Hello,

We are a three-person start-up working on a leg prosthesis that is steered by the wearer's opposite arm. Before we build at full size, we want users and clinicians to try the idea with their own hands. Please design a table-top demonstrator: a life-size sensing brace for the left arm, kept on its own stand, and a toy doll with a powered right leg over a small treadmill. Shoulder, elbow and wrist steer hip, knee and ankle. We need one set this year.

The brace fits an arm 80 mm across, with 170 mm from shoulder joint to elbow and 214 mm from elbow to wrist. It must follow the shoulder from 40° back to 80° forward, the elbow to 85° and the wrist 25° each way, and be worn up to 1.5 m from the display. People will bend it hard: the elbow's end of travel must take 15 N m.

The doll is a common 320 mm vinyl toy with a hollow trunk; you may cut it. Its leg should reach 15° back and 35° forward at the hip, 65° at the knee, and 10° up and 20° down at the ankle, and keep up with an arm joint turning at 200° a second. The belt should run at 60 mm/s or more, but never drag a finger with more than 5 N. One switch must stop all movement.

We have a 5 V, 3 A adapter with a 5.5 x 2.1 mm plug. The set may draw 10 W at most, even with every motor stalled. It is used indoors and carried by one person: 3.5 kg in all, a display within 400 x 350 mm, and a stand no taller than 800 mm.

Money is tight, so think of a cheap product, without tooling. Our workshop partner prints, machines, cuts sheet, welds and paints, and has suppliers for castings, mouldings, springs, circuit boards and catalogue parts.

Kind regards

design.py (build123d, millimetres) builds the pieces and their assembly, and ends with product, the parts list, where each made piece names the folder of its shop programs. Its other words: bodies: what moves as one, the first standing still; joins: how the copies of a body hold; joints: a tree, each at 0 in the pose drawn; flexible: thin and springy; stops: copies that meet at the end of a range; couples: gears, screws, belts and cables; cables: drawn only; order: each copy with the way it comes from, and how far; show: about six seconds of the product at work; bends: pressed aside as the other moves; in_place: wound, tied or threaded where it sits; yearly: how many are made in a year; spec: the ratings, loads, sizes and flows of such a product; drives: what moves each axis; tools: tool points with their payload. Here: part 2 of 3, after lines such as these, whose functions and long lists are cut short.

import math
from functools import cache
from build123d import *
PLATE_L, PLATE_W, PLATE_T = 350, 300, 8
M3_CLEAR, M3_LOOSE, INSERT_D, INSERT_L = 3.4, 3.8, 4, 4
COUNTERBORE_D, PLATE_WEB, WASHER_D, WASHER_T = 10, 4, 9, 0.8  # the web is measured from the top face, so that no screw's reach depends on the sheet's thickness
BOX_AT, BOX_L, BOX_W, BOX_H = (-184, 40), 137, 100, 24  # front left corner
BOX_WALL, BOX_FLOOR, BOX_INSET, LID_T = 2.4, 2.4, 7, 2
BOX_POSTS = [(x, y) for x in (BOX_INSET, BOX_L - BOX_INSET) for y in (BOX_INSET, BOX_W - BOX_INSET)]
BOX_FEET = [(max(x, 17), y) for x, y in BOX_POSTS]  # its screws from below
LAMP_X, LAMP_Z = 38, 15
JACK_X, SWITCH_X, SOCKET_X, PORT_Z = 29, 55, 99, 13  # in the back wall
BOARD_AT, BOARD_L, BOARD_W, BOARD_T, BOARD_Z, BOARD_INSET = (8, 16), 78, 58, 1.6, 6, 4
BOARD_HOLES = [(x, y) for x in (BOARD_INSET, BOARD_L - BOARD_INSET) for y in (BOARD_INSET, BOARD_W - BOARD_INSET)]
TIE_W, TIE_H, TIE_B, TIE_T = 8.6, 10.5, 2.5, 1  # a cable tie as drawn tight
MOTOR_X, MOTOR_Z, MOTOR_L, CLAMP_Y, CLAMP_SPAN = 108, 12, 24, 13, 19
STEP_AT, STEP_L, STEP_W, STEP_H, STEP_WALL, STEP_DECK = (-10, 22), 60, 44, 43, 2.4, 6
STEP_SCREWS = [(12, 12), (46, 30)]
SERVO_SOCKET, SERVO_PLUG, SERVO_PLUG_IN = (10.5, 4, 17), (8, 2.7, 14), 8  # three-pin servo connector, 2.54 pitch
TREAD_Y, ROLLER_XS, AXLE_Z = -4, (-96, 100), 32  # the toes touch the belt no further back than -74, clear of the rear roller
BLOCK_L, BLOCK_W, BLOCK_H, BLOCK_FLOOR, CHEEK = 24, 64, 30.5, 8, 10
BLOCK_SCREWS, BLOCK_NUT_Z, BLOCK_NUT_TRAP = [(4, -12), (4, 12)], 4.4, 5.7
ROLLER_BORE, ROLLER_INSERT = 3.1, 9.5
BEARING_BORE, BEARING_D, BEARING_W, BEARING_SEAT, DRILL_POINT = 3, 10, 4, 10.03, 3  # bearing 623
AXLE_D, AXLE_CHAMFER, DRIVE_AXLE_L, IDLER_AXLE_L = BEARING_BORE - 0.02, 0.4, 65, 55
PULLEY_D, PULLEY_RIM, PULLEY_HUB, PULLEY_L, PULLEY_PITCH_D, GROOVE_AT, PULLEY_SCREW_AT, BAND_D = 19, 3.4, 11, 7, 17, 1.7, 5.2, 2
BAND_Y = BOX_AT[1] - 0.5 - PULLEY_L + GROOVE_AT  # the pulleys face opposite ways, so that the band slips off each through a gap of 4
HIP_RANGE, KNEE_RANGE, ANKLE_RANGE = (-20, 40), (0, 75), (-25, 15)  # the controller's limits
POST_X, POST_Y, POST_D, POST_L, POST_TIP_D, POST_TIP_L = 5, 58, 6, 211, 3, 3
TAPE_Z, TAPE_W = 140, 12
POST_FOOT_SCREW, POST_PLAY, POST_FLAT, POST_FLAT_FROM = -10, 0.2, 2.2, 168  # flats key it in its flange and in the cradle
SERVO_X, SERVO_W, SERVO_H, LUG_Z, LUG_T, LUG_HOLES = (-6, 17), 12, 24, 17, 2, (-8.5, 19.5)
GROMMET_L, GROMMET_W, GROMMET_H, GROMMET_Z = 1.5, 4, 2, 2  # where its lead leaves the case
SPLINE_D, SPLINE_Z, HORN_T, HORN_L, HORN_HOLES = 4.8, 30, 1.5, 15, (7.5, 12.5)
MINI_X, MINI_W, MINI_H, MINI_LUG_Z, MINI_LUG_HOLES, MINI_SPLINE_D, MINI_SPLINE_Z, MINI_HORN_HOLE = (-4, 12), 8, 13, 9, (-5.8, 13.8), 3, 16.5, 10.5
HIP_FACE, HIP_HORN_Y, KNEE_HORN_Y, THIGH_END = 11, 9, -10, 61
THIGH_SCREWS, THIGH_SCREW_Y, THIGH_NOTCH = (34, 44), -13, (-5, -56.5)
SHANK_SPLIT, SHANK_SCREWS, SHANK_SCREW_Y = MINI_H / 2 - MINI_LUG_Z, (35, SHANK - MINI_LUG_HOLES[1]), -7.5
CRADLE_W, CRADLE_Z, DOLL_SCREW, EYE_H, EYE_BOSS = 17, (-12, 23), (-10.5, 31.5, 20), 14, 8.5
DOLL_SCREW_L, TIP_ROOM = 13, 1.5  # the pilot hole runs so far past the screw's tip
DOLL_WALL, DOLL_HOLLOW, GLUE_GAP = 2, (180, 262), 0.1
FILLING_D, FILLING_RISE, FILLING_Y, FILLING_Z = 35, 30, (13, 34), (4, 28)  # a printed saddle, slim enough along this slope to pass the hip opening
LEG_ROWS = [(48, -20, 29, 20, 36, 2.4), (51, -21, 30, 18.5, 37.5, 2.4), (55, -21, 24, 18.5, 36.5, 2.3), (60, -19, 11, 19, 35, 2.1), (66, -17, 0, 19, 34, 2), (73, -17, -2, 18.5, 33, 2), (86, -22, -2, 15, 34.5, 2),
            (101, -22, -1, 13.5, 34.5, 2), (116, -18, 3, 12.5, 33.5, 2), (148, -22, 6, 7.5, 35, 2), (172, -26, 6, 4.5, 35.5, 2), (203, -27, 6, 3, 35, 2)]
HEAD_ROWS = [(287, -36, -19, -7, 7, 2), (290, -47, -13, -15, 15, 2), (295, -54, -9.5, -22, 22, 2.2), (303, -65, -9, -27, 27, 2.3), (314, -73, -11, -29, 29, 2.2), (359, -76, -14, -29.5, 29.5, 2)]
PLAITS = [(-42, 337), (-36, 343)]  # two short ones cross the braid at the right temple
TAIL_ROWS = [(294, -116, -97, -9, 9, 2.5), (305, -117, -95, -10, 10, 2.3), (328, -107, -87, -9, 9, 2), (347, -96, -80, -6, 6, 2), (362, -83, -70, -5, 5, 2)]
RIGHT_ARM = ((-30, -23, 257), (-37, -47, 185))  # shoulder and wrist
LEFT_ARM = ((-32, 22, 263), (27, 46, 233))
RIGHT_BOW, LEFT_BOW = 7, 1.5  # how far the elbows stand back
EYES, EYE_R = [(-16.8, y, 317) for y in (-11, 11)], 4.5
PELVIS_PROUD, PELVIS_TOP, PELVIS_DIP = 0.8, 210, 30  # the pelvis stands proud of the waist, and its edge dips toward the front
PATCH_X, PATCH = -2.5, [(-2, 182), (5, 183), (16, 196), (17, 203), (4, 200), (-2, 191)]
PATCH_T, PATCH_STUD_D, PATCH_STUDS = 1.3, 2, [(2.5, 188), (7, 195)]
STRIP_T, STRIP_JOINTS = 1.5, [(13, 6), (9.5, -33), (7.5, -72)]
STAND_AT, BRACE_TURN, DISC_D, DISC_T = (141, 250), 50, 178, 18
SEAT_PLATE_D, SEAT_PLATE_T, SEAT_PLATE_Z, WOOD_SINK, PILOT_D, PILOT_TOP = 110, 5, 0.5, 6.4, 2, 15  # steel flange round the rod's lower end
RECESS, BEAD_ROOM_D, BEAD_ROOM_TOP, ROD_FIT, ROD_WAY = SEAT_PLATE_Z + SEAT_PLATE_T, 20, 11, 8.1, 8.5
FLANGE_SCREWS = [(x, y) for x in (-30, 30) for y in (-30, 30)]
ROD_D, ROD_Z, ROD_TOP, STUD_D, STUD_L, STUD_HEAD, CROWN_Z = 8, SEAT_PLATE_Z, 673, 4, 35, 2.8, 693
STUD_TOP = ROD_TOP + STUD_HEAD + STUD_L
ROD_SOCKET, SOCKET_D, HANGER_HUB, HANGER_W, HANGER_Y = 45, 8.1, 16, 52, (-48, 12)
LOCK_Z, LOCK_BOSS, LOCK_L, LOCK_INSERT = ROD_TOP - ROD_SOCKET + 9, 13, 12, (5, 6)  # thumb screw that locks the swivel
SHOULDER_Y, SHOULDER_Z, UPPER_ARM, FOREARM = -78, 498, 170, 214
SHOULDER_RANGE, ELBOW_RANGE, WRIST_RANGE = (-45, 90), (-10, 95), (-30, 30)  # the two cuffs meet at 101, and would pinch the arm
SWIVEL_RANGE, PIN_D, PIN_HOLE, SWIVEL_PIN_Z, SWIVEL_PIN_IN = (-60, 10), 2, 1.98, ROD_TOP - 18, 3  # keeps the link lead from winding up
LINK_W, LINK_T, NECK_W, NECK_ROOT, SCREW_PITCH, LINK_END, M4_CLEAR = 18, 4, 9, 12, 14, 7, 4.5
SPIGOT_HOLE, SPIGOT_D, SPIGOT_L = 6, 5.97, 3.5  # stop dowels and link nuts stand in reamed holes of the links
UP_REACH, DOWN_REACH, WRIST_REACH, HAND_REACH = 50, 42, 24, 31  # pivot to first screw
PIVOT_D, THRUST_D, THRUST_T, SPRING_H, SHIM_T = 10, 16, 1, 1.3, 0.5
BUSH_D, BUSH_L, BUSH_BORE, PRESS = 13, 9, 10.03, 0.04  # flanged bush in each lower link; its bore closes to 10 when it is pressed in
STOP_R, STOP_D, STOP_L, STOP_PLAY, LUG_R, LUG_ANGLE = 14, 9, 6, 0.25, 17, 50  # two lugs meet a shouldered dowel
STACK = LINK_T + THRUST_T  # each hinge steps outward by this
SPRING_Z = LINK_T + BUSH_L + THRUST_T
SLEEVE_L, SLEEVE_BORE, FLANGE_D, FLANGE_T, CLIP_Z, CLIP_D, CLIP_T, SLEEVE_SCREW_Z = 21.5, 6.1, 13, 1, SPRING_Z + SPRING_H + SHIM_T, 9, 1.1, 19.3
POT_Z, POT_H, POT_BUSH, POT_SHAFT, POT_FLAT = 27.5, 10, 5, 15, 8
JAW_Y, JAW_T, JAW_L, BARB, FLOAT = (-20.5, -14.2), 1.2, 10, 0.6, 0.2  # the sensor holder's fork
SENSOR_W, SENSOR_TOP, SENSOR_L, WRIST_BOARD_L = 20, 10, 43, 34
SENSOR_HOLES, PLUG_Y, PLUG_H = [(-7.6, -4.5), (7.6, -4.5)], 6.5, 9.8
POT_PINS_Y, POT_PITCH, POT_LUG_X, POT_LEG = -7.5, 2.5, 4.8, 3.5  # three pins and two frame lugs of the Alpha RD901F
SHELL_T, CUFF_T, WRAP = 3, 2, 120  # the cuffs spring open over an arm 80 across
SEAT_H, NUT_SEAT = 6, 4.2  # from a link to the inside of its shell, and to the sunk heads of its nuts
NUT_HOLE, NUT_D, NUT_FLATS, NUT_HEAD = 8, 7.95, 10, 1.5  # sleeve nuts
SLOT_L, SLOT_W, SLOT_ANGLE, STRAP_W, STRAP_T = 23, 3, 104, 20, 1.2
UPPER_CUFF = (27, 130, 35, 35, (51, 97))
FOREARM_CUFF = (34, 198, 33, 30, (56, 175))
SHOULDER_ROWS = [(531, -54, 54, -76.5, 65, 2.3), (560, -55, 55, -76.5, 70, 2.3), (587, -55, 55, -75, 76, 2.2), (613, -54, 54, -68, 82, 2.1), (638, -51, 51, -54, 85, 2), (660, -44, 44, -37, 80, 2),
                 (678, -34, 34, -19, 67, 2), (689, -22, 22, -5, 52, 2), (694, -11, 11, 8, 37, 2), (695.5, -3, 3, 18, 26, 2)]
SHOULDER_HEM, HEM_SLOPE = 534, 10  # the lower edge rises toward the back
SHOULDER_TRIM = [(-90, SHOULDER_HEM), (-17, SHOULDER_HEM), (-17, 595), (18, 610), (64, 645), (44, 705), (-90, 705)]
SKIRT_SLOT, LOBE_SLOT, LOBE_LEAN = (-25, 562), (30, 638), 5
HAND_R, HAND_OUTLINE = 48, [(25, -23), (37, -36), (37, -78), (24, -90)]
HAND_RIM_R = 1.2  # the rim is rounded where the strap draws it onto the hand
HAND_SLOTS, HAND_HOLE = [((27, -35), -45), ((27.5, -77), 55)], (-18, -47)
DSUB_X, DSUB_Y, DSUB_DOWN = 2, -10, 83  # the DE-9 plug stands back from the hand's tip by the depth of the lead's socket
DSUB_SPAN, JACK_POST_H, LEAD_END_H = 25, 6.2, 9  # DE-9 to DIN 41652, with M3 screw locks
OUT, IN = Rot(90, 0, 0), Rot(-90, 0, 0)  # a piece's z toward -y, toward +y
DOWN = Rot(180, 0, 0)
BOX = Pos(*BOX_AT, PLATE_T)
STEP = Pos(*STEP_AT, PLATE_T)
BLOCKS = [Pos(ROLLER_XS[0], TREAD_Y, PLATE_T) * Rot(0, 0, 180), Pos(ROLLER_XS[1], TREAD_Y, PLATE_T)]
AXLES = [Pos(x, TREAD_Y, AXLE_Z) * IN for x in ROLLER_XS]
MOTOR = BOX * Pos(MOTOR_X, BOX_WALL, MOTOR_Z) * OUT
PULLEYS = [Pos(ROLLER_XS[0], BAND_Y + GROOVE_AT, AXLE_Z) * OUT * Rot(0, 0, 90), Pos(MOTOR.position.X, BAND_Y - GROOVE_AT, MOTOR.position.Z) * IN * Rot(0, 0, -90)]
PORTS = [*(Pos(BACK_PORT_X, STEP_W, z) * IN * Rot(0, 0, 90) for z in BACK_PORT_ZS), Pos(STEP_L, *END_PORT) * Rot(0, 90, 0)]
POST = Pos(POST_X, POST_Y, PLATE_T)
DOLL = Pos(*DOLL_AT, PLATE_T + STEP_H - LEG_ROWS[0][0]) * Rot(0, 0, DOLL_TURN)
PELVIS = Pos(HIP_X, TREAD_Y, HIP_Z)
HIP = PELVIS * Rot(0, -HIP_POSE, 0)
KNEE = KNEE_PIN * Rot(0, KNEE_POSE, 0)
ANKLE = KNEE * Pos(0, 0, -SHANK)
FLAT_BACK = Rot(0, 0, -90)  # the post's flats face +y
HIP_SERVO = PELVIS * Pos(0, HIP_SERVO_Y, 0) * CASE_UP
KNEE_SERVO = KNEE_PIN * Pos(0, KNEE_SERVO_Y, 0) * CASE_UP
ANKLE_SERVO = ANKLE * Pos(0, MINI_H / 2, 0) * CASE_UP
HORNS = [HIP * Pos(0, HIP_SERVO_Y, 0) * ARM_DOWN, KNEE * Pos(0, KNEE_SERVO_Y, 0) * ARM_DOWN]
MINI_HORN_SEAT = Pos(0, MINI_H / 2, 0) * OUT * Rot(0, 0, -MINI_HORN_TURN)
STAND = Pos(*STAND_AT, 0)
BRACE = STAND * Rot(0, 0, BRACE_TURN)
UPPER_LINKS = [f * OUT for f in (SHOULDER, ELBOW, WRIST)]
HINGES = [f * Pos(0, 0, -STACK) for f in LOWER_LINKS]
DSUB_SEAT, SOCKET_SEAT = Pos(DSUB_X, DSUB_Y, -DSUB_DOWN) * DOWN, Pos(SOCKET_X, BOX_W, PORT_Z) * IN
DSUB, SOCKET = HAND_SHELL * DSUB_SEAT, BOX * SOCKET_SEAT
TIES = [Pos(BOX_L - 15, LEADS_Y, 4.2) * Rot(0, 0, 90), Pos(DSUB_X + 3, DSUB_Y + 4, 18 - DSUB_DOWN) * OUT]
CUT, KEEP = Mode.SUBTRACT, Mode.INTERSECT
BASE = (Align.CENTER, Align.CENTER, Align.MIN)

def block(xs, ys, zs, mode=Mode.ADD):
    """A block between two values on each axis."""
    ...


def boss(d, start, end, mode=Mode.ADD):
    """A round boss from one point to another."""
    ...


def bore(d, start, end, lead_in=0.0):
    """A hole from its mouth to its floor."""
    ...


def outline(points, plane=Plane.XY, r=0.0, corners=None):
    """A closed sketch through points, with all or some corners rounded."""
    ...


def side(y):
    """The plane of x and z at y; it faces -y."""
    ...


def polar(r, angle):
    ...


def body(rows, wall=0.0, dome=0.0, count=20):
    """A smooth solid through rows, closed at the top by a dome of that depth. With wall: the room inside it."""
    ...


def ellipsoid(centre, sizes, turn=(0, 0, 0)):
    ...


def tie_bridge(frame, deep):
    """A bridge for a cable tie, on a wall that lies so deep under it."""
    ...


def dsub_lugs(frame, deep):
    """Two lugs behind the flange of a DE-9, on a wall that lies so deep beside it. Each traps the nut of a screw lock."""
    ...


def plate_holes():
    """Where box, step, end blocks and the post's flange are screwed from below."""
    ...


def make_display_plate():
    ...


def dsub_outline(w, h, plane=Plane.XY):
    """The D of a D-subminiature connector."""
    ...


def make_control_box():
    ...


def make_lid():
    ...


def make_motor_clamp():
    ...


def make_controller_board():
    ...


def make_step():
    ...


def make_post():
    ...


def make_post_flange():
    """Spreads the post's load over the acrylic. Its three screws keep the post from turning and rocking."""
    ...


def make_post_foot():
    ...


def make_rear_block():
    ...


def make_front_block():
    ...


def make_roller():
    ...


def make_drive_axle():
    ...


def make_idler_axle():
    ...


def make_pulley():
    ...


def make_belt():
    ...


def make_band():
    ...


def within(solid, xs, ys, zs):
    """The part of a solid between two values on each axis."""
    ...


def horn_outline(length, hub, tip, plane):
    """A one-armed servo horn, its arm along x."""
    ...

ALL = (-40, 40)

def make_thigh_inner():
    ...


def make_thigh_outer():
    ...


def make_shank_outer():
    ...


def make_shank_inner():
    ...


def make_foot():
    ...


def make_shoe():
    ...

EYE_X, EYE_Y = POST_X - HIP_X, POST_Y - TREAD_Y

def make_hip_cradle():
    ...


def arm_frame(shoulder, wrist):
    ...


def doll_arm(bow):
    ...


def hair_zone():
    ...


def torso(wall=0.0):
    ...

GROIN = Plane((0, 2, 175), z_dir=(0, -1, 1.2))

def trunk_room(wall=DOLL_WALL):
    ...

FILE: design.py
def cradle_way(mode=Mode.ADD):
    """The way for the hip cradle, and the hole for its screw."""
    block((-CRADLE_W / 2 - 0.2, CRADLE_W / 2 + 0.2), (HIP_FACE, EYE_Y), (CRADLE_Z[0] - 0.2, CRADLE_Z[1] + 0.2), mode)
    boss(2.4, (-30, *DOLL_SCREW[1:]), (0, *DOLL_SCREW[1:]), mode)
    boss(4.8, (-30, *DOLL_SCREW[1:]), DOLL_SCREW, mode)


@cache
def pelvis_opening():
    """Room for the thigh and the hip cradle."""
    with BuildPart() as opening:
        Sphere(19.2, rotation=(90, 0, 0))
        boss(36.4, (0, 0, 0), (0, -20, 0))
        for angle in (HIP_RANGE[0] - 4, 10, HIP_RANGE[1] + 4):
            boss(37.2 - angle / 100, (0, 0, 0), (polar(30, angle)[1], 0, -polar(30, angle)[0]))
        split(bisect_by=side(HIP_FACE + 1.5), keep=Keep.TOP)
        cradle_way()
    return DOLL.inverse() * PELVIS * opening.part


def make_doll_body():
    with BuildPart() as doll:
        add(within(torso(), (-60, 20), ALL, (190, 286)).split(GROIN, Keep.TOP))
        add(within(torso(-PELVIS_PROUD), (-60, 20), ALL, (170, PELVIS_TOP)).split(Plane(Pos(-8, 0, PELVIS_TOP) * Rot(0, PELVIS_DIP, 0)), Keep.BOTTOM).split(GROIN, Keep.TOP))
        add(body(LEG_ROWS, dome=17, count=40).split(GROIN, Keep.BOTTOM))
        add(arm_frame(*RIGHT_ARM) * doll_arm(RIGHT_BOW))
        add(arm_frame(*LEFT_ARM) * doll_arm(LEFT_BOW))
        add(arm_frame(*LEFT_ARM) * make_miniature_brace().moved(Rot(90, 0, 0) * Pos(0, 0, -STRIP_T / 2)), mode=CUT)
        add(trunk_room(), mode=CUT)
        add(pelvis_opening(), mode=CUT)
    return doll.part


def make_pelvis_filling():
    """A printed saddle. It goes up through the hip opening and is bonded where it wedges in the waist; the cradle slides in under it from the other side."""
    with BuildPart() as filling:
        boss(FILLING_D, (0, 0, 0), (0, *polar(60, FILLING_RISE)))
        block(ALL, FILLING_Y, FILLING_Z, KEEP)
        split(bisect_by=Plane(Pos(0, FILLING_Y[0], FILLING_Z[0]) * Rot(FILLING_RISE, 0, 0)))
        add(PELVIS.inverse() * DOLL * trunk_room(DOLL_WALL + GLUE_GAP), mode=KEEP)
        cradle_way(CUT)
    return filling.part


def make_doll_head():
    with BuildPart() as head:
        add(body(HEAD_ROWS, dome=33))
        add(within(torso(), (-60, 20), ALL, (286, 297)))
        add(ellipsoid((-11, 0, 308), (4.5, 4.2, 3.6)))  # nose
        add(ellipsoid((-10.3, 0, 299), (3, 6, 2.4)))  # lips
        for y in (-27, 27):
            add(ellipsoid((-42, y, 306), (5, 3.5, 7.5), (0, -25, 0)))  # ears
        add(hair_zone(), mode=CUT)
        with Locations(*EYES):
            Sphere(EYE_R, mode=CUT)
    return head.part


def make_doll_hair():
    with BuildPart() as hair:
        add(body(HEAD_ROWS, -1.5, dome=33) & hair_zone())
        add(body(HEAD_ROWS, -3, dome=33) & Solid.extrude(outline([(-62, 312), (-27, 348), (-14, 341), (-12, 345), (-28, 353), (-65, 315)], side(50)), (0, -100, 0)))  # braid
        for x, z in PLAITS:
            add(body(HEAD_ROWS, -3.6, dome=33) & Solid.extrude(outline([(x, z), (x + 2.5, z + 2), (x + 11, z - 8), (x + 8.5, z - 10)], side(-10)), (0, -40, 0)))
        add(ellipsoid((-71, 0, 362), (15, 14, 10), (0, -12, 0)))  # bun
        add(ellipsoid((-67, 0, 353), (11, 10, 8), (0, -30, 0)))
        add(body(TAIL_ROWS, count=10))
    return hair.part


def make_doll_eye():
    with BuildPart() as eye:
        Sphere(EYE_R - 0.05)
    return eye.part


def make_pelvis_plate():
    zone, back = Solid.extrude(outline(PATCH, Plane.YZ.offset(PATCH_X), 1.5), (20, 0, 0)), PELVIS_PROUD + GLUE_GAP
    with BuildPart() as plate:
        add(torso(-back - PATCH_T) & zone)
        for y, z in PATCH_STUDS:  # two small heads, printed with it
            add(torso(-back - PATCH_T - 0.6) & Solid.make_cylinder(PATCH_STUD_D / 2, 20, Plane((0, y, z), z_dir=(1, 0, 0))))
        add(torso(-back), mode=CUT)
    return plate.part


def make_miniature_brace():
    with BuildPart() as strip:
        with BuildSketch():
            for a, b in zip(STRIP_JOINTS, STRIP_JOINTS[1:]):
                SlotCenterPoint(((a[0] + b[0]) / 2, (a[1] + b[1]) / 2), a, 2.4)
            with Locations(STRIP_JOINTS[1]):
                Circle(2)
            with Locations((12.2, -3), *STRIP_JOINTS[1:]):  # prongs that go into the arm
                Rectangle(7, 2, align=(Align.MAX, Align.CENTER))
        extrude(amount=STRIP_T)
    return strip.part


# ---------------------------------------------------------------- stand
def make_stand_foot():
    with BuildPart() as foot:
        Cylinder(DISC_D / 2, DISC_T, align=BASE)
        chamfer(foot.edges().filter_by(GeomType.CIRCLE).sort_by(Axis.Z)[-1], 0.5)
        bore(ROD_WAY, (0, 0, DISC_T), (0, 0, 0))
        bore(SEAT_PLATE_D + 1, (0, 0, 0), (0, 0, RECESS))  # takes the flange
        bore(BEAD_ROOM_D, (0, 0, RECESS), (0, 0, BEAD_ROOM_TOP))  # clears its weld
        for x, y in FLANGE_SCREWS:
            bore(PILOT_D, (x, y, RECESS), (x, y, PILOT_TOP))
    return foot.part


def make_stand_flange():
    """The rod is welded into it, so that its moment reaches the wood over a wide face. It also steadies the stand."""
    with BuildPart() as flange:
        Cylinder(SEAT_PLATE_D / 2, SEAT_PLATE_T, align=BASE)
        bore(ROD_FIT, (0, 0, 0), (0, 0, SEAT_PLATE_T))
        for x, y in FLANGE_SCREWS:
            bore(M3_CLEAR, (x, y, 0), (x, y, SEAT_PLATE_T), (WOOD_SINK - M3_CLEAR) / 2)
    return flange.part


def make_stand_rod():
    length = ROD_TOP - ROD_Z
    with BuildPart() as rod:
        Cylinder(ROD_D / 2, length, align=BASE)
        bore(PIN_HOLE, (ROD_D / 2, 0, SWIVEL_PIN_Z - ROD_Z), (ROD_D / 2 - SWIVEL_PIN_IN, 0, SWIVEL_PIN_Z - ROD_Z))
    return rod.part


@cache
def shoulder_body(wall=0.0):
    return body(SHOULDER_ROWS, wall, count=24)


def make_hanger():
    """Turns on the rod's end, and is locked by a thumb screw. A nut on its stud holds the shoulder shell on the saddle, and comes off when the brace is to be worn."""
    low, inside = ROD_TOP - ROD_SOCKET, shoulder_body(SHELL_T + 0.04)
    first, last = -SWIVEL_RANGE[1], -SWIVEL_RANGE[0]
    flank = lambda r, angle, way: tuple(a + b for a, b in zip(polar(r, angle), polar(way * PIN_D / 2, angle + 90)))
    with BuildPart() as hanger:
        block((-HANGER_W / 2, HANGER_W / 2), HANGER_Y, (low + 12, STUD_TOP))
        add(shoulder_body(SHELL_T + 2.5), mode=CUT)
        block((-1.5, 1.5), (HANGER_Y[0], 0), (low + 14, STUD_TOP))  # web
        boss(HANGER_HUB, (0, 0, low), (0, 0, STUD_TOP))
        add(inside, mode=KEEP)
        boss(LOCK_INSERT[0] + 6, (0, 0, LOCK_Z), (0, LOCK_BOSS, LOCK_Z))
        bore(SOCKET_D, (0, 0, low), (0, 0, ROD_TOP + 0.3), 0.8)
        bore(M4_CLEAR, (0, LOCK_BOSS, LOCK_Z), (0, 0, LOCK_Z))
        bore(LOCK_INSERT[0], (0, LOCK_BOSS, LOCK_Z), (0, LOCK_BOSS - LOCK_INSERT[1] - 1, LOCK_Z))
        bore(STUD_D + 0.2, (0, 0, STUD_TOP), (0, 0, ROD_TOP))
        with BuildSketch(Plane.XY.offset(ROD_TOP - 0.2)):  # traps the stud's head, which stands on the rod
            RegularPolygon(3.6, 6, major_radius=False)
        extrude(amount=STUD_HEAD + 0.2, mode=CUT)
        window = [flank(3, first, -1), flank(HANGER_HUB, first, -1), flank(HANGER_HUB, last, 1), flank(3, last, 1)]
        extrude(outline(window, Plane.XY.offset(SWIVEL_PIN_Z)), amount=PIN_D / 2 + 0.5, both=True, mode=CUT)
    return hanger.part


# ---------------------------------------------------------------- brace hinges: z outward along the pivot, y up the arm
SEAT_D, JOURNAL_D = PIVOT_D + PRESS, PIVOT_D - 0.04


def upper_link_outline(reach):
    with BuildSketch() as link:
        Circle(LINK_W / 2)
        add(outline([(-LINK_W / 2, 0), (LINK_W / 2, 0), (LINK_W / 2, reach + SCREW_PITCH + LINK_END), (-LINK_W / 2, reach + SCREW_PITCH + LINK_END)], corners={2: 1, 3: 1}))
    return link.sketch


def upper_link(reach):
    with BuildPart() as link:
        with BuildSketch():
            add(upper_link_outline(reach))
            Circle(PIVOT_D / 2, mode=CUT)
            with Locations((0, STOP_R), (0, reach), (0, reach + SCREW_PITCH)):
                Circle(SPIGOT_HOLE / 2, mode=CUT)
        extrude(amount=LINK_T)
    return link.part


def lower_link_outline(reach, swing):
    """Hub, neck and foot. The hub's two lugs meet the stop dowel at the ends of the swing; each is buttressed down to the neck."""
    first, last, slack = 90 + swing[0], 90 + swing[1], math.degrees(STOP_PLAY / STOP_R)
    end, start = -reach - SCREW_PITCH - LINK_END, -reach + 9
    flank = [(NECK_W / 2, -NECK_ROOT), (NECK_W / 2, start), (LINK_W / 2, start), (LINK_W / 2, end)]
    with BuildSketch() as link:
        Circle(LUG_R)
        add(outline([(0, 0), *(polar(2 * LUG_R, first - LUG_ANGLE + k * (last - first + 2 * LUG_ANGLE) / 4) for k in range(5))]), mode=KEEP)
        add(outline([(0, 0), polar(LUG_R, first - LUG_ANGLE), *flank, *((-x, y) for x, y in flank[::-1]), polar(LUG_R, last + LUG_ANGLE)], corners={k: 1 for k in range(2, 10)}))
        with BuildLine(mode=Mode.PRIVATE) as run:
            CenterArc((0, 0), STOP_R, first + slack, last - first - 2 * slack)
        SlotArc(run.wire(), STOP_D + 2 * STOP_PLAY, mode=CUT)
    return link.sketch


def lower_link(reach, swing):
    with BuildPart() as link:
        with BuildSketch():
            add(lower_link_outline(reach, swing))
            Circle(BUSH_D / 2, mode=CUT)
            with Locations((0, -reach), (0, -reach - SCREW_PITCH)):
                Circle(SPIGOT_HOLE / 2, mode=CUT)
        extrude(amount=LINK_T)
    return link.part


def make_long_link():
    return upper_link(UP_REACH)


def make_short_link():
    return upper_link(WRIST_REACH)


def make_shoulder_link():
    return lower_link(DOWN_REACH, SHOULDER_RANGE)


def make_elbow_link():
    return lower_link(DOWN_REACH, ELBOW_RANGE)


def make_wrist_link():
    return lower_link(HAND_REACH, WRIST_RANGE)


def make_pivot_sleeve():
    with BuildPart() as sleeve:
        boss(FLANGE_D, (0, 0, -FLANGE_T), (0, 0, 0))
        boss(SEAT_D, (0, 0, 0), (0, 0, LINK_T))
        boss(JOURNAL_D, (0, 0, LINK_T), (0, 0, SLEEVE_L))
        chamfer(sleeve.edges().filter_by(GeomType.CIRCLE).sort_by(Axis.Z)[-1], 0.4)
        with BuildSketch(Plane.XZ):  # groove for an E-clip DIN 6799 9
            with Locations((CLIP_D / 2, CLIP_Z)):
                Rectangle(2, CLIP_T + 0.05, align=(Align.MIN, Align.MIN))
        revolve(axis=Axis.Z, mode=CUT)
        bore(SLEEVE_BORE, (0, 0, SLEEVE_L), (0, 0, -FLANGE_T), 0.3)  # for a 6 mm potentiometer shaft
        bore(2, (0, PIVOT_D / 2, SLEEVE_SCREW_Z), (0, 0, SLEEVE_SCREW_Z))  # M2
    return sleeve.part


def spigot(length):
    """The end of a piece that stands in a link, below z = 0, with an M4 thread right through the piece."""
    boss(SPIGOT_D, (0, 0, 0), (0, 0, -SPIGOT_L))
    chamfer(edges().filter_by(GeomType.CIRCLE).sort_by(Axis.Z)[0], 0.3)
    bore(4, (0, 0, -SPIGOT_L), (0, 0, length))


def make_stop_dowel():
    """A screw from behind the link draws its shoulder down. The spigot takes the shear, and the clamped shoulder the tilt."""
    with BuildPart() as dowel:
        Cylinder(STOP_D / 2, STOP_L, align=BASE)
        chamfer(dowel.edges().filter_by(GeomType.CIRCLE).sort_by(Axis.Z)[-1], 0.3)
        spigot(STOP_L)
    return dowel.part


def make_link_nut():
    """A sleeve nut. It dowels the link to its shell, and its screw clamps metal to metal."""
    with BuildPart() as sleeve:
        Cylinder(NUT_D / 2, NUT_SEAT, align=BASE)
        with BuildSketch(Plane.XY.offset(NUT_SEAT)):
            RegularPolygon(NUT_FLATS / 2, 6, major_radius=False)
        extrude(amount=NUT_HEAD)
        spigot(NUT_SEAT + NUT_HEAD)
    return sleeve.part


def make_hinge_bush():
    """Pressed into the lower link. Its flange runs on the upper link, and its length keeps the hinge from rocking."""
    with BuildPart() as bush:
        boss(THRUST_D, (0, 0, 0), (0, 0, THRUST_T))
        boss(BUSH_D + PRESS, (0, 0, THRUST_T), (0, 0, BUSH_L))
        chamfer(bush.edges().filter_by(GeomType.CIRCLE).sort_by(Axis.Z)[-1], 0.3)
        bore(BUSH_BORE, (0, 0, 0), (0, 0, BUSH_L), 0.3)
    return bush.part


def ring(d, outer, t):
    with BuildPart() as washer:
        with BuildSketch():
            Circle(outer / 2)
            Circle(d / 2, mode=CUT)
        extrude(amount=t)
    return washer.part


def make_thrust_washer():
    return ring(PIVOT_D + 0.3, THRUST_D, THRUST_T)


def make_sensor_holder():
    """Rides on the potentiometer. Its fork clips over the lower link's neck and only turns it, so that no load of the hinge reaches the shaft."""
    seat, half, leg, neck = STACK + LINK_T + FLOAT, SENSOR_W / 2, (-13.5, -10.5), NECK_W / 2
    hook = STACK - FLOAT
    root = hook + JAW_L
    with BuildPart() as holder:
        block((-half, half), leg, (seat, POT_Z))
        block((-neck - JAW_T, neck + JAW_T), (JAW_Y[0], leg[0]), (root, root + 3))
        block((1.5 - neck, neck - 1.5), (JAW_Y[0], leg[0]), (seat, root))
        for way in (-1, 1):
            jaw = [(neck, root), (neck, hook), (neck - BARB, hook), (neck - BARB, hook - 0.4), (neck + 0.3, hook - 2.2), (neck + JAW_T, hook - 2.2), (neck + JAW_T, root)]
            extrude(outline([(way * x, z) for x, z in jaw], side(JAW_Y[1])), amount=JAW_Y[1] - JAW_Y[0])
        block((-half, half), (leg[0], SENSOR_TOP - 3), (POT_Z - 2, POT_Z + POT_H))
        for x in (-half, half - 1.5):  # gussets
            extrude(outline([(leg[1], POT_Z - 8), (SENSOR_TOP - 3, POT_Z - 4), (SENSOR_TOP - 3, POT_Z), (leg[1], POT_Z)], Plane.YZ.offset(x)), amount=1.5)
        block((-5, 5), (-9, SENSOR_TOP), (POT_Z, POT_Z + POT_H), CUT)  # keys the 9 mm potentiometer
        block((-POT_LUG_X - 0.9, POT_LUG_X + 0.9), (-1.8, 1.8), (POT_Z + 1, POT_Z + POT_H), CUT)  # clears its lugs
        bore(7.3, (0, 0, POT_Z), (0, 0, POT_Z - 2))  # M7 bush
        for x, y in SENSOR_HOLES:
            bore(1.5, (x, y, POT_Z + POT_H), (x, y, POT_Z + 3))
    return holder.part


def sensor_board(length):
    with BuildPart() as board:
        with BuildSketch():
            with Locations((0, SENSOR_TOP - length / 2)):
                Rectangle(SENSOR_W, length)
            with Locations(*SENSOR_HOLES):
                Circle(1.1, mode=CUT)
            with Locations(*[(k * POT_PITCH, POT_PINS_Y) for k in (-1, 0, 1)]):
                Circle(0.5, mode=CUT)
            with GridLocations(2 * POT_LUG_X, 0, 2, 1):
                SlotOverall(1.8, 1.1, rotation=90, mode=CUT)
        extrude(amount=BOARD_T)
    return board.part


def make_sensor_board():
    return sensor_board(SENSOR_L)


def make_wrist_board():
    return sensor_board(WRIST_BOARD_L)


# ---------------------------------------------------------------- brace shells: the outside touches y = 0, the arm lies toward +y
def round_arm(r, angle, centre):
    """A point at an angle from the link, on a circle about the arm."""
    s, c = polar(r, angle)[::-1]
    return (s, centre - c)


def arc_band(inner, outer, first, last, centre, z=0.0):
    with BuildSketch() as band:
        with BuildLine():
            for r in (inner, outer):
                ThreePointArc(*(round_arm(r, a, centre) for a in (first, (first + last) / 2, last)))
            for a in (first, last):
                Line(round_arm(inner, a, centre), round_arm(outer, a, centre))
        make_face()
    return Pos(0, 0, z) * band.face()


def link_seat(zs, screws, y, deep=SEAT_H - 0.3):
    """A raised flat at y for a link. Its nuts lie sunk in the wall, under the pad."""
    block((-LINK_W / 2, LINK_W / 2), (y, y + deep), zs)
    for z in screws:
        bore(NUT_HOLE, (0, y, z), (0, y + SEAT_H, z))
    with BuildSketch(side(y + NUT_SEAT)) as pockets:
        with Locations(*[(0, z) for z in screws]):
            RegularPolygon(NUT_FLATS / 2 + 0.2, 6, major_radius=False)
    extrude(pockets.sketch, amount=-SEAT_H, mode=CUT)


def pair(first, way):
    return (first, first + way * SCREW_PITCH)


def cuff_radius(sizes, s):
    top, bottom, r0, r1, _ = sizes
    return r0 + (r1 - r0) * (s - top) / (bottom - top)


def cuff(sizes, length, reach):
    top, bottom, r0, r1, slots = sizes
    with BuildPart() as shell:
        loft([arc_band(r - CUFF_T, r, -WRAP, WRAP, r, -s) for r, s in ((r0, top), (r1, bottom))], ruled=True)
        fillet(shell.edges().filter_by(lambda e: abs(e.length - CUFF_T) < 0.01), 7)
        link_seat((-top, -DOWN_REACH - SCREW_PITCH - LINK_END), pair(-DOWN_REACH, -1), CUFF_T - SEAT_H)
        link_seat((-bottom, -length + reach + SCREW_PITCH + LINK_END), pair(-length + reach, 1), CUFF_T - SEAT_H)
        bore(STOP_D, (0, CUFF_T - SEAT_H, STOP_R - length), (0, CUFF_T - SEAT_H + 2.6, STOP_R - length))  # clears the head of the wrist's stop screw
        for s in slots:
            r = cuff_radius(sizes, s)
            for angle in (-SLOT_ANGLE, SLOT_ANGLE):
                with BuildSketch(Plane((0, r, -s), x_dir=(0, 0, 1), z_dir=(*round_arm(1, angle, 0), 0))):
                    RectangleRounded(SLOT_L, SLOT_W, 1)
                extrude(amount=r + 2, mode=CUT)
    return shell.part


def make_upper_arm_shell():
    return cuff(UPPER_CUFF, UPPER_ARM, UP_REACH)


def make_forearm_shell():
    return cuff(FOREARM_CUFF, FOREARM, WRIST_REACH)


def make_shoulder_shell():
    with BuildPart() as shell:
        add(shoulder_body())
        extrude(outline(SHOULDER_TRIM, Plane.YZ, corners={1: 22, 2: 3, 3: 80, 4: 28}), amount=65, both=True, mode=KEEP)
        boss(9, (0, 0, CROWN_Z - 6), (0, 0, CROWN_Z))  # seat for the stand's nut
        bore(12, (0, 0, CROWN_Z), (0, 0, STUD_TOP))
        add(shoulder_body(SHELL_T), mode=CUT)
        link_seat((SHOULDER_HEM, SHOULDER_Z + UP_REACH + SCREW_PITCH + LINK_END), pair(SHOULDER_Z + UP_REACH, 1), SHOULDER_Y, SEAT_H)
        split(bisect_by=Plane(Pos(LINK_W / 2 + 1, 0, SHOULDER_HEM) * Rot(0, -HEM_SLOPE, 0)))
        bore(STUD_D + 0.6, (0, 0, STUD_TOP), (0, 0, ROD_TOP))  # for the stand's stud
        for (y, z), lean, way in ((LOBE_SLOT, LOBE_LEAN, -1), (LOBE_SLOT, LOBE_LEAN, 1), ((SKIRT_SLOT[0] - 5, SKIRT_SLOT[1] - 10), -24, -1), (SKIRT_SLOT, 0, 1)):
            with BuildSketch(Plane.YZ):
                with Locations((y, z)):
                    RectangleRounded(SLOT_W - 1, SLOT_L, 0.8, rotation=lean)
            extrude(amount=way * 65, mode=CUT)
    return shell.part


def hand_slots():
    return [((way * x, z), way * angle) for (x, z), angle in HAND_SLOTS for way in (-1, 1)]

def make_hand_shell():
    with BuildPart() as shell:
        extrude(arc_band(HAND_R - SHELL_T, HAND_R, -65, 65, HAND_R), amount=110, dir=(0, 0, -1))
        extrude(outline(HAND_OUTLINE + [(-x, z) for x, z in HAND_OUTLINE[::-1]], side(40), 9), amount=45, mode=KEEP)
        link_seat((HAND_OUTLINE[0][1], -HAND_REACH - SCREW_PITCH - LINK_END), pair(-HAND_REACH, -1), SHELL_T - SEAT_H)
        with BuildSketch(side(40)):
            for spot, angle in hand_slots():
                with Locations(spot):
                    RectangleRounded(SLOT_L - 4, SLOT_W - 0.6, 1, rotation=angle)
            with Locations(HAND_HOLE):
                Circle(1.25)
        extrude(amount=45, mode=CUT)
        dsub_lugs(DSUB_SEAT, DSUB_Y - 5)
        tie_bridge(TIES[1], -DSUB_Y - 2.5)  # holds the loom's end
        bore(2 * (HAND_R - SHELL_T), (0, HAND_R, 0), (0, HAND_R, -110))
        inside = shell.faces().sort_by(SortBy.AREA)[-1]
        fillet(inside.outer_wire().edges(), HAND_RIM_R)
    return shell.part


# pads: outer radius, half angle, length and thickness
UPPER_PAD, FOREARM_PAD, HAND_PAD, SHOULDER_PAD = (33, 95, 97, 3), (29, 75, 158, 3), (45, 24, 60, 3), (48, 32, 48, 8)


def pad(r, half, length, t):
    with BuildPart() as foam:
        extrude(arc_band(r - t, r, -half, half, r), amount=length / 2, both=True)
    return foam.part


def make_upper_arm_pad():
    return pad(*UPPER_PAD)


def make_forearm_pad():
    return pad(*FOREARM_PAD)


def make_hand_pad():
    return pad(*HAND_PAD)


def make_shoulder_pad():
    return pad(*SHOULDER_PAD)


def cuff_strap(r, back, tails=()):
    """Webbing looped through both slots of a cuff, with its loose ends."""
    centre, gap = r, 0.35
    with BuildPart() as strap:
        for way in (-1, 1):
            extrude(arc_band(r - CUFF_T - gap - STRAP_T, r + gap + STRAP_T, way * (SLOT_ANGLE - 0.6), way * (WRAP + 3.5), centre), amount=STRAP_W / 2, both=True)
            extrude(arc_band(r - CUFF_T - gap, r + gap, way * (SLOT_ANGLE + 1.8), way * (WRAP + 1), centre), amount=STRAP_W, both=True, mode=CUT)
        x, y = round_arm(r - CUFF_T / 2, WRAP + 2.5, centre)
        shoulder = x - (back - y) * 0.6
        run = [(x, y), (shoulder, back), (-shoulder, back), (-x, y)]
        run += [(-x - STRAP_T, y + 0.3), (-shoulder - 0.7, back + STRAP_T), (shoulder + 0.7, back + STRAP_T), (x + STRAP_T, y + 0.3)]
        extrude(outline(run), amount=STRAP_W / 2, both=True)
        for tail in tails:
            extrude(outline(tail, side(back + 2 * STRAP_T)), amount=STRAP_T + 0.2)
    return strap.part


def make_upper_strap():
    return cuff_strap(UPPER_CUFF[2], 66, [[(-5, -5), (10, -10), (44, 47), (34, 52)], [(14, 0), (17, 0), (17, 30), (8, 80), (5, 80), (14, 30)]])


def make_lower_strap():
    return cuff_strap(UPPER_CUFF[2], 66, [[(4, -2), (-12, 10), (-12, -22), (-42, -59), (-26, -71), (-6, -49), (0, -51), (7, -50), (12, -42), (12, -30)], [(13, 0), (16, 0), (17, -41), (21, -43), (28, -37), (30, -39), (21, -46), (14, -43)]])


def make_elbow_strap():
    return cuff_strap(cuff_radius(FOREARM_CUFF, FOREARM_CUFF[4][0]), 56)


def make_wrist_strap():
    return cuff_strap(cuff_radius(FOREARM_CUFF, FOREARM_CUFF[4][1]), 53)


def make_shoulder_strap():
    y, z = SKIRT_SLOT
    with BuildPart() as strap:
        extrude(outline([(-6, z - 10), (7, 499), (29, 499), (31, z - 10), (67, z - 10), (68, 534), (61, 520), (82, 514), (87, 533), (84, 557), (75, 566), (60, z + 10), (6, z + 10)], side(y + STRAP_T / 2), corners={5: 8, 8: 20, 9: 8, 11: 8}), amount=STRAP_T)
        for x in (46.5, 54.4):  # folded back and sewn on each side of its slot
            block((x, x + 3), (y - 1.8, y + 1.8), (z - 10, z + 10))
    return strap.part


def make_chest_strap():
    """Worn, it runs from the back lobe round the chest and closes through the front lobe, so that the shell stays with the trunk. On the stand it hangs folded inside."""
    y, z = LOBE_SLOT
    x, drop, length, layers, gap = 33, 30, 80, 10, 0.3
    pitch = STRAP_T + gap
    with BuildPart() as strap:
        with BuildSketch(side(y + STRAP_W / 2)):
            with Locations((x, z - drop)):
                Rectangle(layers * pitch - gap, length)
            with Locations(*[(x + (k - layers / 2) * pitch, z - drop + STRAP_T * (-1) ** k) for k in range(1, layers)]):
                Rectangle(gap, length, mode=CUT)
        extrude(amount=STRAP_W)
        with Locations(Pos(0, y, z) * Rot(LOBE_LEAN, 0, 0)):
            block((x + (layers - 2) * pitch / 2 + 0.5, 48), (-STRAP_T / 2, STRAP_T / 2), (-STRAP_W / 2, STRAP_W / 2))
        with Locations(Pos(49, y, z) * Rot(LOBE_LEAN, -9, 0)):
            block((-3, 1.5), (-STRAP_T / 2, STRAP_T / 2), (-STRAP_W / 2, STRAP_W / 2))
        with Locations(Pos(50.1, y, z) * Rot(LOBE_LEAN, -9, 12)):  # its end is turned over and sewn
            block((0, STRAP_T), (-3, 8), (-STRAP_W / 2, STRAP_W / 2))
    return strap.part


def make_hand_strap():
    with BuildPart() as strap:
        with BuildSketch(side(26)):  # its turns through the slots
            for spot, angle in hand_slots():
                with Locations(spot):
                    Rectangle(SLOT_L - 7, STRAP_T + 0.4, rotation=angle)
        extrude(amount=30)
        with BuildPart(mode=Mode.PRIVATE) as folds:
            with BuildSketch(side(26)):
                for spot, angle in hand_slots():
                    with Locations(spot):
                        Rectangle(SLOT_L - 7, SLOT_W, rotation=angle)
            extrude(amount=30)
            bore(2 * HAND_R + 0.6, (0, HAND_R, 0), (0, HAND_R, -110))
        add(folds.part)
        boss(2 * HAND_R + 1.8, (0, HAND_R, 0), (0, HAND_R, -110), KEEP)
        extrude(outline([(36, -41), (22, -24), (-22, -24), (-29, -38), (-70, -55), (-78, -51), (-87, -67), (-25, -87), (22, -87), (34, -69), (20, -69), (-39, -68), (-41, -64), (-30, -56), (-15, -44)], side(26)), amount=STRAP_T)
    return strap.part


# ---------------------------------------------------------------- bought parts, to their catalogue sizes
def screw(d, length, head_d, head_h, round_r, key=0.0, point=0.0):
    """A pan or button head screw with a hexagon socket or a cross recess."""
    with BuildPart() as part:
        Cylinder(head_d / 2, head_h, align=BASE)
        fillet(part.edges().sort_by(Axis.Z)[-1], round_r)
        boss(d, (0, 0, 0), (0, 0, -length + point))
        if point:
            with Locations((0, 0, -length)):
                Cone(0.1 * d, d / 2, point, align=BASE)
        with BuildSketch(Plane.XY.offset(head_h)):
            if key:
                RegularPolygon(key / 2, 6, major_radius=False)
            else:
                Rectangle(head_d / 2, d / 5)
                Rectangle(d / 5, head_d / 2)
        extrude(amount=-head_h * 0.6, mode=CUT)
    return part.part


def tapping(d, length):
    return screw(d, length, 1.9 * d, 0.83 * d, 0.45 * d, point=0.8 * d)


def pan(d, length):
    return screw(d, length, 2 * d, 0.8 * d, 0.4 * d)


def button(d, length):
    return screw(d, length, 1.9 * d, 0.55 * d, 0.47 * d, {3: 2, 4: 2.5}[d])


def wood_screw(d, length):
    with BuildPart() as part:
        with BuildSketch(Plane.XZ):
            add(outline([(0, 0), (d, 0), (d / 2, -d / 2), (d / 2, 1.2 * d - length), (0.1, -length), (0, -length)]))
        revolve(axis=Axis.Z)
        with BuildSketch():
            Rectangle(d, d / 5)
            Rectangle(d / 5, d)
        extrude(amount=-d / 3, mode=CUT)
    return part.part


def hex_bolt(d, length, flats, head_h, tapped=0.0):
    with BuildPart() as part:
        with BuildSketch():
            RegularPolygon(flats / 2, 6, major_radius=False)
        extrude(amount=head_h)
        boss(d, (0, 0, 0), (0, 0, -length))
        if tapped:
            bore(d, (0, 0, head_h), (0, 0, head_h - tapped))
    return part.part


def make_lock_screw():
    with BuildPart() as part:
        Cylinder(8, 3.5, align=BASE)
        chamfer(part.edges().filter_by(GeomType.CIRCLE), 0.4)
        boss(4, (0, 0, 0), (0, 0, -LOCK_L))
        chamfer(part.edges().sort_by(Axis.Z)[0], 0.5)
    return part.part


def set_screw(d, length):
    with BuildPart() as part:
        boss(d, (0, 0, 0), (0, 0, -length))
        chamfer(part.edges().sort_by(Axis.Z)[0], 0.12 * d)
        with BuildSketch():
            RegularPolygon(0.23 * d, 6, major_radius=False)
        extrude(amount=-0.55 * d, mode=CUT)
    return part.part


def nut(d, flats, h):
    with BuildPart() as part:
        with BuildSketch():
            RegularPolygon(flats / 2, 6, major_radius=False)
        extrude(amount=h)
        bore(d, (0, 0, 0), (0, 0, h))
    return part.part


def pin(d, length, start=0.0):
    with BuildPart() as part:
        boss(d, (0, 0, start), (0, 0, start + length))
        chamfer(part.edges().filter_by(GeomType.CIRCLE), 0.1 * d)
    return part.part


def insert(d, outer, length):
    with BuildPart() as part:
        boss(outer, (0, 0, 0), (0, 0, -length))
        bore(d, (0, 0, 0), (0, 0, -length))
    return part.part


def make_e_clip():
    with BuildPart() as clip:
        add(ring(CLIP_D, 18.5, CLIP_T))
        extrude(outline([(0, -3.9), (5, -3.9), (10, -6), (10, 6), (5, 3.9), (0, 3.9)]), amount=CLIP_T, mode=CUT)
    return clip.part


def servo_case(xs, w, h, lug_z, lug_t, holes, hole_d, neck, spline_d):
    with BuildPart() as case:
        block(xs, (-w / 2, w / 2), (0, h))
        fillet(case.edges().filter_by(Axis.Z), 0.8)
        block((holes[0] - hole_d * 0.9, holes[1] + hole_d * 0.9), (-w / 2, w / 2), (lug_z, lug_z + lug_t))
        boss(w - 1, (0, 0, h), (0, 0, h + neck))
        if neck > 2:
            boss(5, (w / 2, 0, h), (w / 2, 0, h + neck))
        for x in holes:
            bore(hole_d, (x, 0, lug_z), (x, 0, lug_z + lug_t))
        bore(spline_d + 0.1, (0, 0, h + neck), (0, 0, h - 3))
    return case.part


def make_servo_case():
    with BuildPart() as case:
        add(servo_case(SERVO_X, SERVO_W, SERVO_H, LUG_Z, LUG_T, LUG_HOLES, 2.2, 2.5, SPLINE_D))
        with Locations((SERVO_X[0] - GROMMET_L / 2, 0, GROMMET_Z)):
            Box(GROMMET_L, GROMMET_W, GROMMET_H)
    return case.part


def make_mini_servo_case():
    return servo_case(MINI_X, MINI_W, MINI_H, MINI_LUG_Z, 1, MINI_LUG_HOLES, 1.8, 1, MINI_SPLINE_D)


def servo_output(d, start, end, thread, depth):
    with BuildPart() as shaft:
        boss(d, (0, 0, start), (0, 0, end))
        bore(thread, (0, 0, end), (0, 0, end - depth))
    return shaft.part


def servo_horn(length, hub, tip, z, t, neck, spline_d, screw_d, holes):
    with BuildPart() as horn:
        extrude(horn_outline(length, hub, tip, Plane.XY.offset(z)), amount=t)
        boss(hub - 0.1, (0, 0, z - neck), (0, 0, z))
        bore(spline_d, (0, 0, z - neck), (0, 0, z))
        bore(screw_d + 0.2, (0, 0, z), (0, 0, z + t))
        for x in holes:
            bore(1.5, (x, 0, z), (x, 0, z + t))
    return horn.part


def make_gear_motor():
    with BuildPart() as motor:
        boss(12, (0, 0, -MOTOR_L), (0, 0, -9))
        block((-6, 6), (-5, 5), (-MOTOR_L, 0), KEEP)
        block((-6, 6), (-5, 5), (-9, 0))
        boss(4, (0, 0, 0), (0, 0, 0.7))
        bore(AXLE_D + 0.1, (0, 0, 0.7), (0, 0, -4))
        for x in (-4, 4):
            block((x - 0.15, x + 0.15), (-0.75, 0.75), (-MOTOR_L - 2, -MOTOR_L))
    return motor.part


def make_motor_shaft():
    with BuildPart() as shaft:
        boss(AXLE_D, (0, 0, -4), (0, 0, 10))
        block((-2, 2), (1, 2), (2, 10), CUT)
    return shaft.part


def make_potentiometer():
    with BuildPart() as pot:
        block((-4.75, 4.75), (-6.5, 4.85), (0, POT_H))
        boss(7, (0, 0, 0), (0, 0, -POT_BUSH))
        bore(6.05, (0, 0, -POT_BUSH), (0, 0, 4))
        for x in (-POT_PITCH, 0, POT_PITCH):
            block((x - 0.4, x + 0.4), (POT_PINS_Y, -6), (POT_H - 3, POT_H - 2.7))
            block((x - 0.4, x + 0.4), (POT_PINS_Y - 0.15, POT_PINS_Y + 0.15), (POT_H - 3, POT_H + POT_LEG))
        for x in (-POT_LUG_X, POT_LUG_X):
            block((x - 0.2, x + 0.2), (-0.7, 0.7), (2, POT_H + POT_LEG))
    return pot.part


def make_potentiometer_shaft():
    """Its flat faces the pins at the middle of its 300 degrees."""
    with BuildPart() as shaft:
        boss(6, (0, 0, 4), (0, 0, -POT_SHAFT))
        block((-3, 3), (1.5, 3), (-POT_SHAFT, POT_FLAT - POT_SHAFT), CUT)
    return shaft.part


def make_plug():
    with BuildPart() as plug:
        Box(9.9, 5.75, PLUG_H, align=BASE)
        fillet(plug.edges().filter_by(Axis.Y).group_by(Axis.Z)[-1], 1.5)
        block((-2, 2), (-3.5, 0), (1, 6))  # key
    return plug.part


def make_servo_socket():
    with BuildPart() as socket:
        Box(*SERVO_SOCKET, align=(Align.CENTER, Align.CENTER, Align.MAX))
        Box(SERVO_PLUG[0], SERVO_PLUG[1] - PRESS, SERVO_PLUG_IN, align=(Align.CENTER, Align.CENTER, Align.MAX), mode=CUT)
    return socket.part


def make_servo_plug():
    with BuildPart() as plug:
        Box(*SERVO_PLUG, align=BASE)
        chamfer(plug.edges().filter_by(Axis.Z).group_by(Axis.Y)[-1], 0.6)  # key
    return plug.part


def make_lead_tape():
    with BuildPart() as tape:
        for grow, mode in ((0.4, Mode.ADD), (0.02, CUT)):
            extrude(horn_outline(5.2 + grow, POST_D + 2 * grow, 3.2 + 2 * grow, Plane.XY.rotated((0, 0, 180))), amount=TAPE_W, mode=mode)
    return tape.part


def dsub(socket, moulded=False):
    """A DE-9 with solder cups, or the low moulded end of a lead, which leaves it sideways."""
    with BuildPart() as plug:
        with BuildSketch():
            RectangleRounded(30.8, 12.5, 1)
            with GridLocations(DSUB_SPAN, 0, 2, 1):
                Circle(1.55, mode=CUT)
        extrude(amount=1)
        extrude(dsub_outline(*((16.3, 7.9) if socket else (17.9, 9.4))), amount=7)
        if not socket:
            extrude(dsub_outline(16.9, 8.4, Plane.XY.offset(7)), amount=-6, mode=CUT)
        extrude(dsub_outline(19, 10.7), amount=-LEAD_END_H if moulded else -4.5)
        for y, count in ((1.42, 5), (-1.42, 4)):
            if not moulded:
                with Locations((0, y, -6)):
                    with GridLocations(2.77, 0, count, 1):
                        Cylinder(0.8, 4)
            with Locations((0, y, 1)):
                with GridLocations(2.77, 0, count, 1):
                    Cylinder(0.5, 6, align=BASE, mode=CUT if socket else Mode.ADD)
    return plug.part


def make_tie():
    with BuildPart() as tie:
        with BuildSketch(Plane.XZ):
            with Locations((0, TIE_H / 2)):
                RectangleRounded(TIE_W + 2 * TIE_T, TIE_H + 2 * TIE_T, 2.2 + TIE_T)
                RectangleRounded(TIE_W, TIE_H, 2.2, mode=CUT)
        extrude(amount=TIE_B / 2, both=True)
        block((TIE_W / 2, TIE_W / 2 + 3.5), (-2.2, 2.2), (3, 7.5))
    return tie.part


def make_jack():
    with BuildPart() as jack:
        boss(10, (0, 0, 0), (0, 0, 2))
        boss(8, (0, 0, 0), (0, 0, -8))
        boss(6.5, (0, 0, -8), (0, 0, -13))
        bore(5.6, (0, 0, 2), (0, 0, -7))
        boss(2.1, (0, 0, -7), (0, 0, 0))
    return jack.part


def make_switch():
    with BuildPart() as switch:
        block((-10.5, 10.5), (-7.5, 7.5), (0, 2))
        block((-9.5, 9.5), (-6.35, 6.35), (-11, 0))
        extrude(outline([(-8, 2), (8, 2), (8, 5), (0, 3), (-8, 2.5)], side(5)), amount=10)
        for x in (-3.5, 3.5):
            block((x - 0.4, x + 0.4), (-2.4, 2.4), (-17, -11))
    return switch.part


def make_lamp():
    with BuildPart() as lamp:
        boss(3, (0, 0, 0), (0, 0, 5.1))
        fillet(lamp.edges().sort_by(Axis.Z)[-1], 1.4)
        boss(3.8, (0, 0, 0), (0, 0, 1))
        for x in (-1.25, 1.25):
            block((x - 0.25, x + 0.25), (-0.25, 0.25), (-4, 0))
    return lamp.part


if __name__ == "__main__":
    holes = [Pos(x, y, PLATE_T - PLATE_WEB - WASHER_T) * DOWN for x, y in plate_holes()]
    bearings = [a * Pos(0, 0, z) for a in AXLES for z in (CHEEK - BLOCK_W / 2 - BEARING_W, BLOCK_W / 2 - CHEEK)]
    axle_start = Pos(0, 0, CHEEK - BLOCK_W / 2 - BEARING_W - 0.5)
    inserts = [BOX * Pos(*p) * DOWN for p in BOX_FEET] + [STEP * Pos(*p) * DOWN for p in STEP_SCREWS] + [BOX * Pos(*p, BOX_H) for p in BOX_POSTS] + [PELVIS * Pos(EYE_X, EYE_Y + EYE_BOSS, 0) * IN]
    rollers = [a * Rot(0, 0, turn) for a, turn in zip(AXLES, (90, -90))]  # their set screws face into the loop of the belt
    inserts += [a * Pos(0, -ROLLER_INSERT, 0) * OUT for a in rollers]
    board, clamp, post_foot = BOX * Pos(*BOARD_AT, BOARD_Z), BOX * Pos(MOTOR_X, CLAMP_Y, MOTOR_Z + 5), POST * Pos(0, 0, STEP_H)
    locks = [f * Pos(x, 0, 0) for f in (SOCKET, DSUB) for x in (-DSUB_SPAN / 2, DSUB_SPAN / 2)]
    clamp_screws = [clamp * Pos(x, 0, 3) for x in (-CLAMP_SPAN / 2, CLAMP_SPAN / 2)] + [post_foot * Pos(POST_FOOT_SCREW, 0, 2.5)]
    lug_screws = [s * Pos(x, 0, LUG_Z + LUG_T) for s in (HIP_SERVO, KNEE_SERVO) for x in LUG_HOLES]
    sensor_screws = [h * Pos(*p, POT_Z + POT_H + BOARD_T) for h in HINGES for p in SENSOR_HOLES]
    mini_horn, jack = ANKLE * MINI_HORN_SEAT, BOX * Pos(JACK_X, BOX_W, PORT_Z) * IN
    horn_screws = [h * Pos(x, 0, SPLINE_Z) * DOWN for h in HORNS for x in HORN_HOLES] + [mini_horn * Pos(MINI_HORN_HOLE, 0, MINI_SPLINE_Z + 1)]
    springs = [p * Pos(0, 0, SPRING_Z) for p in UPPER_LINKS]
    sleeves = [p * Rot(0, 0, 90) for p in UPPER_LINKS]  # clocked so that no swing reaches the potentiometer's own stops
    once = cache(lambda make, *sizes: make(*sizes))
    assembly = Compound(children=[
        Location() * make_display_plate(),  # Display plate-1
        *[p * once(button, 3, 8) for p in holes[:6]],  # Base screw
        *[p * once(button, 3, 12) for p in holes[6:10]],  # Block screw
        *[p * once(button, 3, 8) for p in holes[10:]],  # Post screw
        *[p * DOWN * once(ring, 3.2, WASHER_D, WASHER_T) for p in holes],  # Washer
        *[b * Pos(*p, BLOCK_NUT_Z) * once(nut, 3, 5.5, 2.4) for b in BLOCKS for p in BLOCK_SCREWS],  # Block nut
        *[p * once(insert, 3, INSERT_D, INSERT_L) for p in inserts],  # Insert
        BOX * make_control_box(),  # Control box-1
        BOX * Pos(0, 0, BOX_H) * make_lid(),  # Lid-1
        *[BOX * Pos(*p, BOX_H + LID_T) * once(button, 3, 6) for p in BOX_POSTS],  # Lid screw
        board * make_controller_board(),  # Controller board-1
        *[board * Pos(*p, BOARD_T) * once(tapping, 2.2, 6.5) for p in BOARD_HOLES],  # Board screw
        jack * make_jack(),  # Power jack-1
        jack * Pos(0, 0, -BOX_WALL) * DOWN * nut(8, 10, 2),  # Jack nut-1
        BOX * Pos(SWITCH_X, BOX_W, PORT_Z) * IN * make_switch(),  # Stop switch-1
        SOCKET * dsub(True),  # Brace socket-1
        BOX * Pos(LAMP_X, BOX_WALL + 1, LAMP_Z) * OUT * make_lamp(),  # Lamp-1
        MOTOR * make_gear_motor(),  # Gear motor-1
        MOTOR * make_motor_shaft(),  # Motor shaft-1
        clamp * make_motor_clamp(),  # Motor clamp-1
        *[p * once(tapping, 2.2, 8) for p in clamp_screws],  # Clamp screw
        STEP * make_step(),  # Step-1
        *[STEP * p * Pos(0, 0, 1) * once(make_servo_socket) for p in PORTS],  # Servo socket
        *[STEP * p * Pos(0, 0, 1 - SERVO_PLUG_IN) * once(make_servo_plug) for p in PORTS],  # Servo plug
        POST * FLAT_BACK * make_post(),  # Post-1
        POST * make_post_flange(),  # Post flange-1
        Pos(POST_X, POST_Y, TAPE_Z) * make_lead_tape(),  # Lead tape-1
        post_foot * make_post_foot(),  # Post foot-1
        BLOCKS[0] * make_rear_block(),  # Rear block-1
        BLOCKS[1] * make_front_block(),  # Front block-1
        *[p * once(ring, 5.3, BEARING_D, BEARING_W) for p in bearings],  # Outer ring
        *[p * once(ring, BEARING_BORE, 5.2, BEARING_W) for p in bearings],  # Inner ring
        AXLES[0] * axle_start * make_drive_axle(),  # Drive axle-1
        AXLES[1] * axle_start * make_idler_axle(),  # Idler axle-1
        *[a * once(make_roller) for a in rollers],  # Roller
        *[a * Pos(0, -AXLE_D / 2 - 8, 0) * OUT * once(set_screw, 3, 8) for a in rollers],  # Roller screw
        *[p * once(make_pulley) for p in PULLEYS],  # Pulley
        *[p * Pos(seat + 4, 0, PULLEY_SCREW_AT) * Rot(0, 90, 0) * once(set_screw, 2, 4) for p, seat in zip(PULLEYS, (AXLE_D / 2, 1))],  # Pulley screw
        Pos(ROLLER_XS[0], BAND_Y, AXLE_Z) * make_band(),  # Band-1
        Pos(sum(ROLLER_XS) / 2, TREAD_Y, AXLE_Z) * make_belt(),  # Belt-1
        DOLL * make_doll_body(),  # Doll body-1
        DOLL * make_doll_head(),  # Doll head-1
        DOLL * make_doll_hair(),  # Doll hair-1
        *[DOLL * Pos(*p) * once(make_doll_eye) for p in EYES],  # Doll eye
        PELVIS * make_pelvis_filling(),  # Pelvis filling-1
        DOLL * make_pelvis_plate(),  # Pelvis plate-1
        DOLL * arm_frame(*LEFT_ARM) * OUT * Pos(0, 0, -STRIP_T / 2) * make_miniature_brace(),  # Miniature brace-1
        PELVIS * make_hip_cradle(),  # Hip cradle-1
        PELVIS * Pos(*DOLL_SCREW) * Rot(0, -90, 0) * tapping(2.2, DOLL_SCREW_L),  # Doll screw-1
        PELVIS * Pos(EYE_X, EYE_Y + POST_FLAT + 6, 0) * IN * set_screw(3, 6),  # Height screw-1
        *[p * once(make_servo_case) for p in (HIP_SERVO, KNEE_SERVO)],  # Servo case
        *[p * once(servo_output, SPLINE_D, SERVO_H - 3, SPLINE_Z, 2, 6) for p in HORNS],  # Servo output
        *[p * once(servo_horn, HORN_L, 7, 4, SPLINE_Z, HORN_T, 3, SPLINE_D, 2, HORN_HOLES) for p in HORNS],  # Horn
        *[p * Pos(0, 0, SPLINE_Z + HORN_T + 2.5) * once(pan, 2, 8) for p in HORNS],  # Centre screw
        *[p * once(tapping, 2, 6) for p in lug_screws + sensor_screws],  # Lug screw
        *[p * once(tapping, 1.4, 4.5) for p in horn_screws],  # Horn screw
        HIP * make_thigh_inner(),  # Thigh inner-1
        HIP * make_thigh_outer(),  # Thigh outer-1
        *[HIP * Pos(0, THIGH_SCREW_Y, -s) * OUT * once(tapping, 2.2, 19) for s in THIGH_SCREWS],  # Thigh screw
        KNEE * make_shank_outer(),  # Shank outer-1
        KNEE * make_shank_inner(),  # Shank inner-1
        *[KNEE * Pos(0, SHANK_SCREW_Y, -s) * OUT * once(tapping, 1.6, 10) for s in SHANK_SCREWS],  # Shank screw
        ANKLE_SERVO * make_mini_servo_case(),  # Ankle servo case-1
        mini_horn * servo_output(MINI_SPLINE_D, MINI_H - 3, MINI_SPLINE_Z, 1.6, 4),  # Ankle servo output-1
        mini_horn * servo_horn(12.2, 5, 3, MINI_SPLINE_Z, 1, 1.4, MINI_SPLINE_D, 1.6, (MINI_HORN_HOLE,)),  # Ankle horn-1
        mini_horn * Pos(0, 0, MINI_SPLINE_Z + 1) * pan(1.6, 4),  # Ankle screw-1
        ANKLE * make_foot(),  # Foot-1
        ANKLE * make_shoe(),  # Shoe-1
        STAND * make_stand_foot(),  # Stand foot-1
        BRACE * Pos(0, 0, ROD_Z) * make_stand_rod(),  # Stand rod-1
        STAND * Pos(0, 0, SEAT_PLATE_Z) * make_stand_flange(),  # Stand flange-1
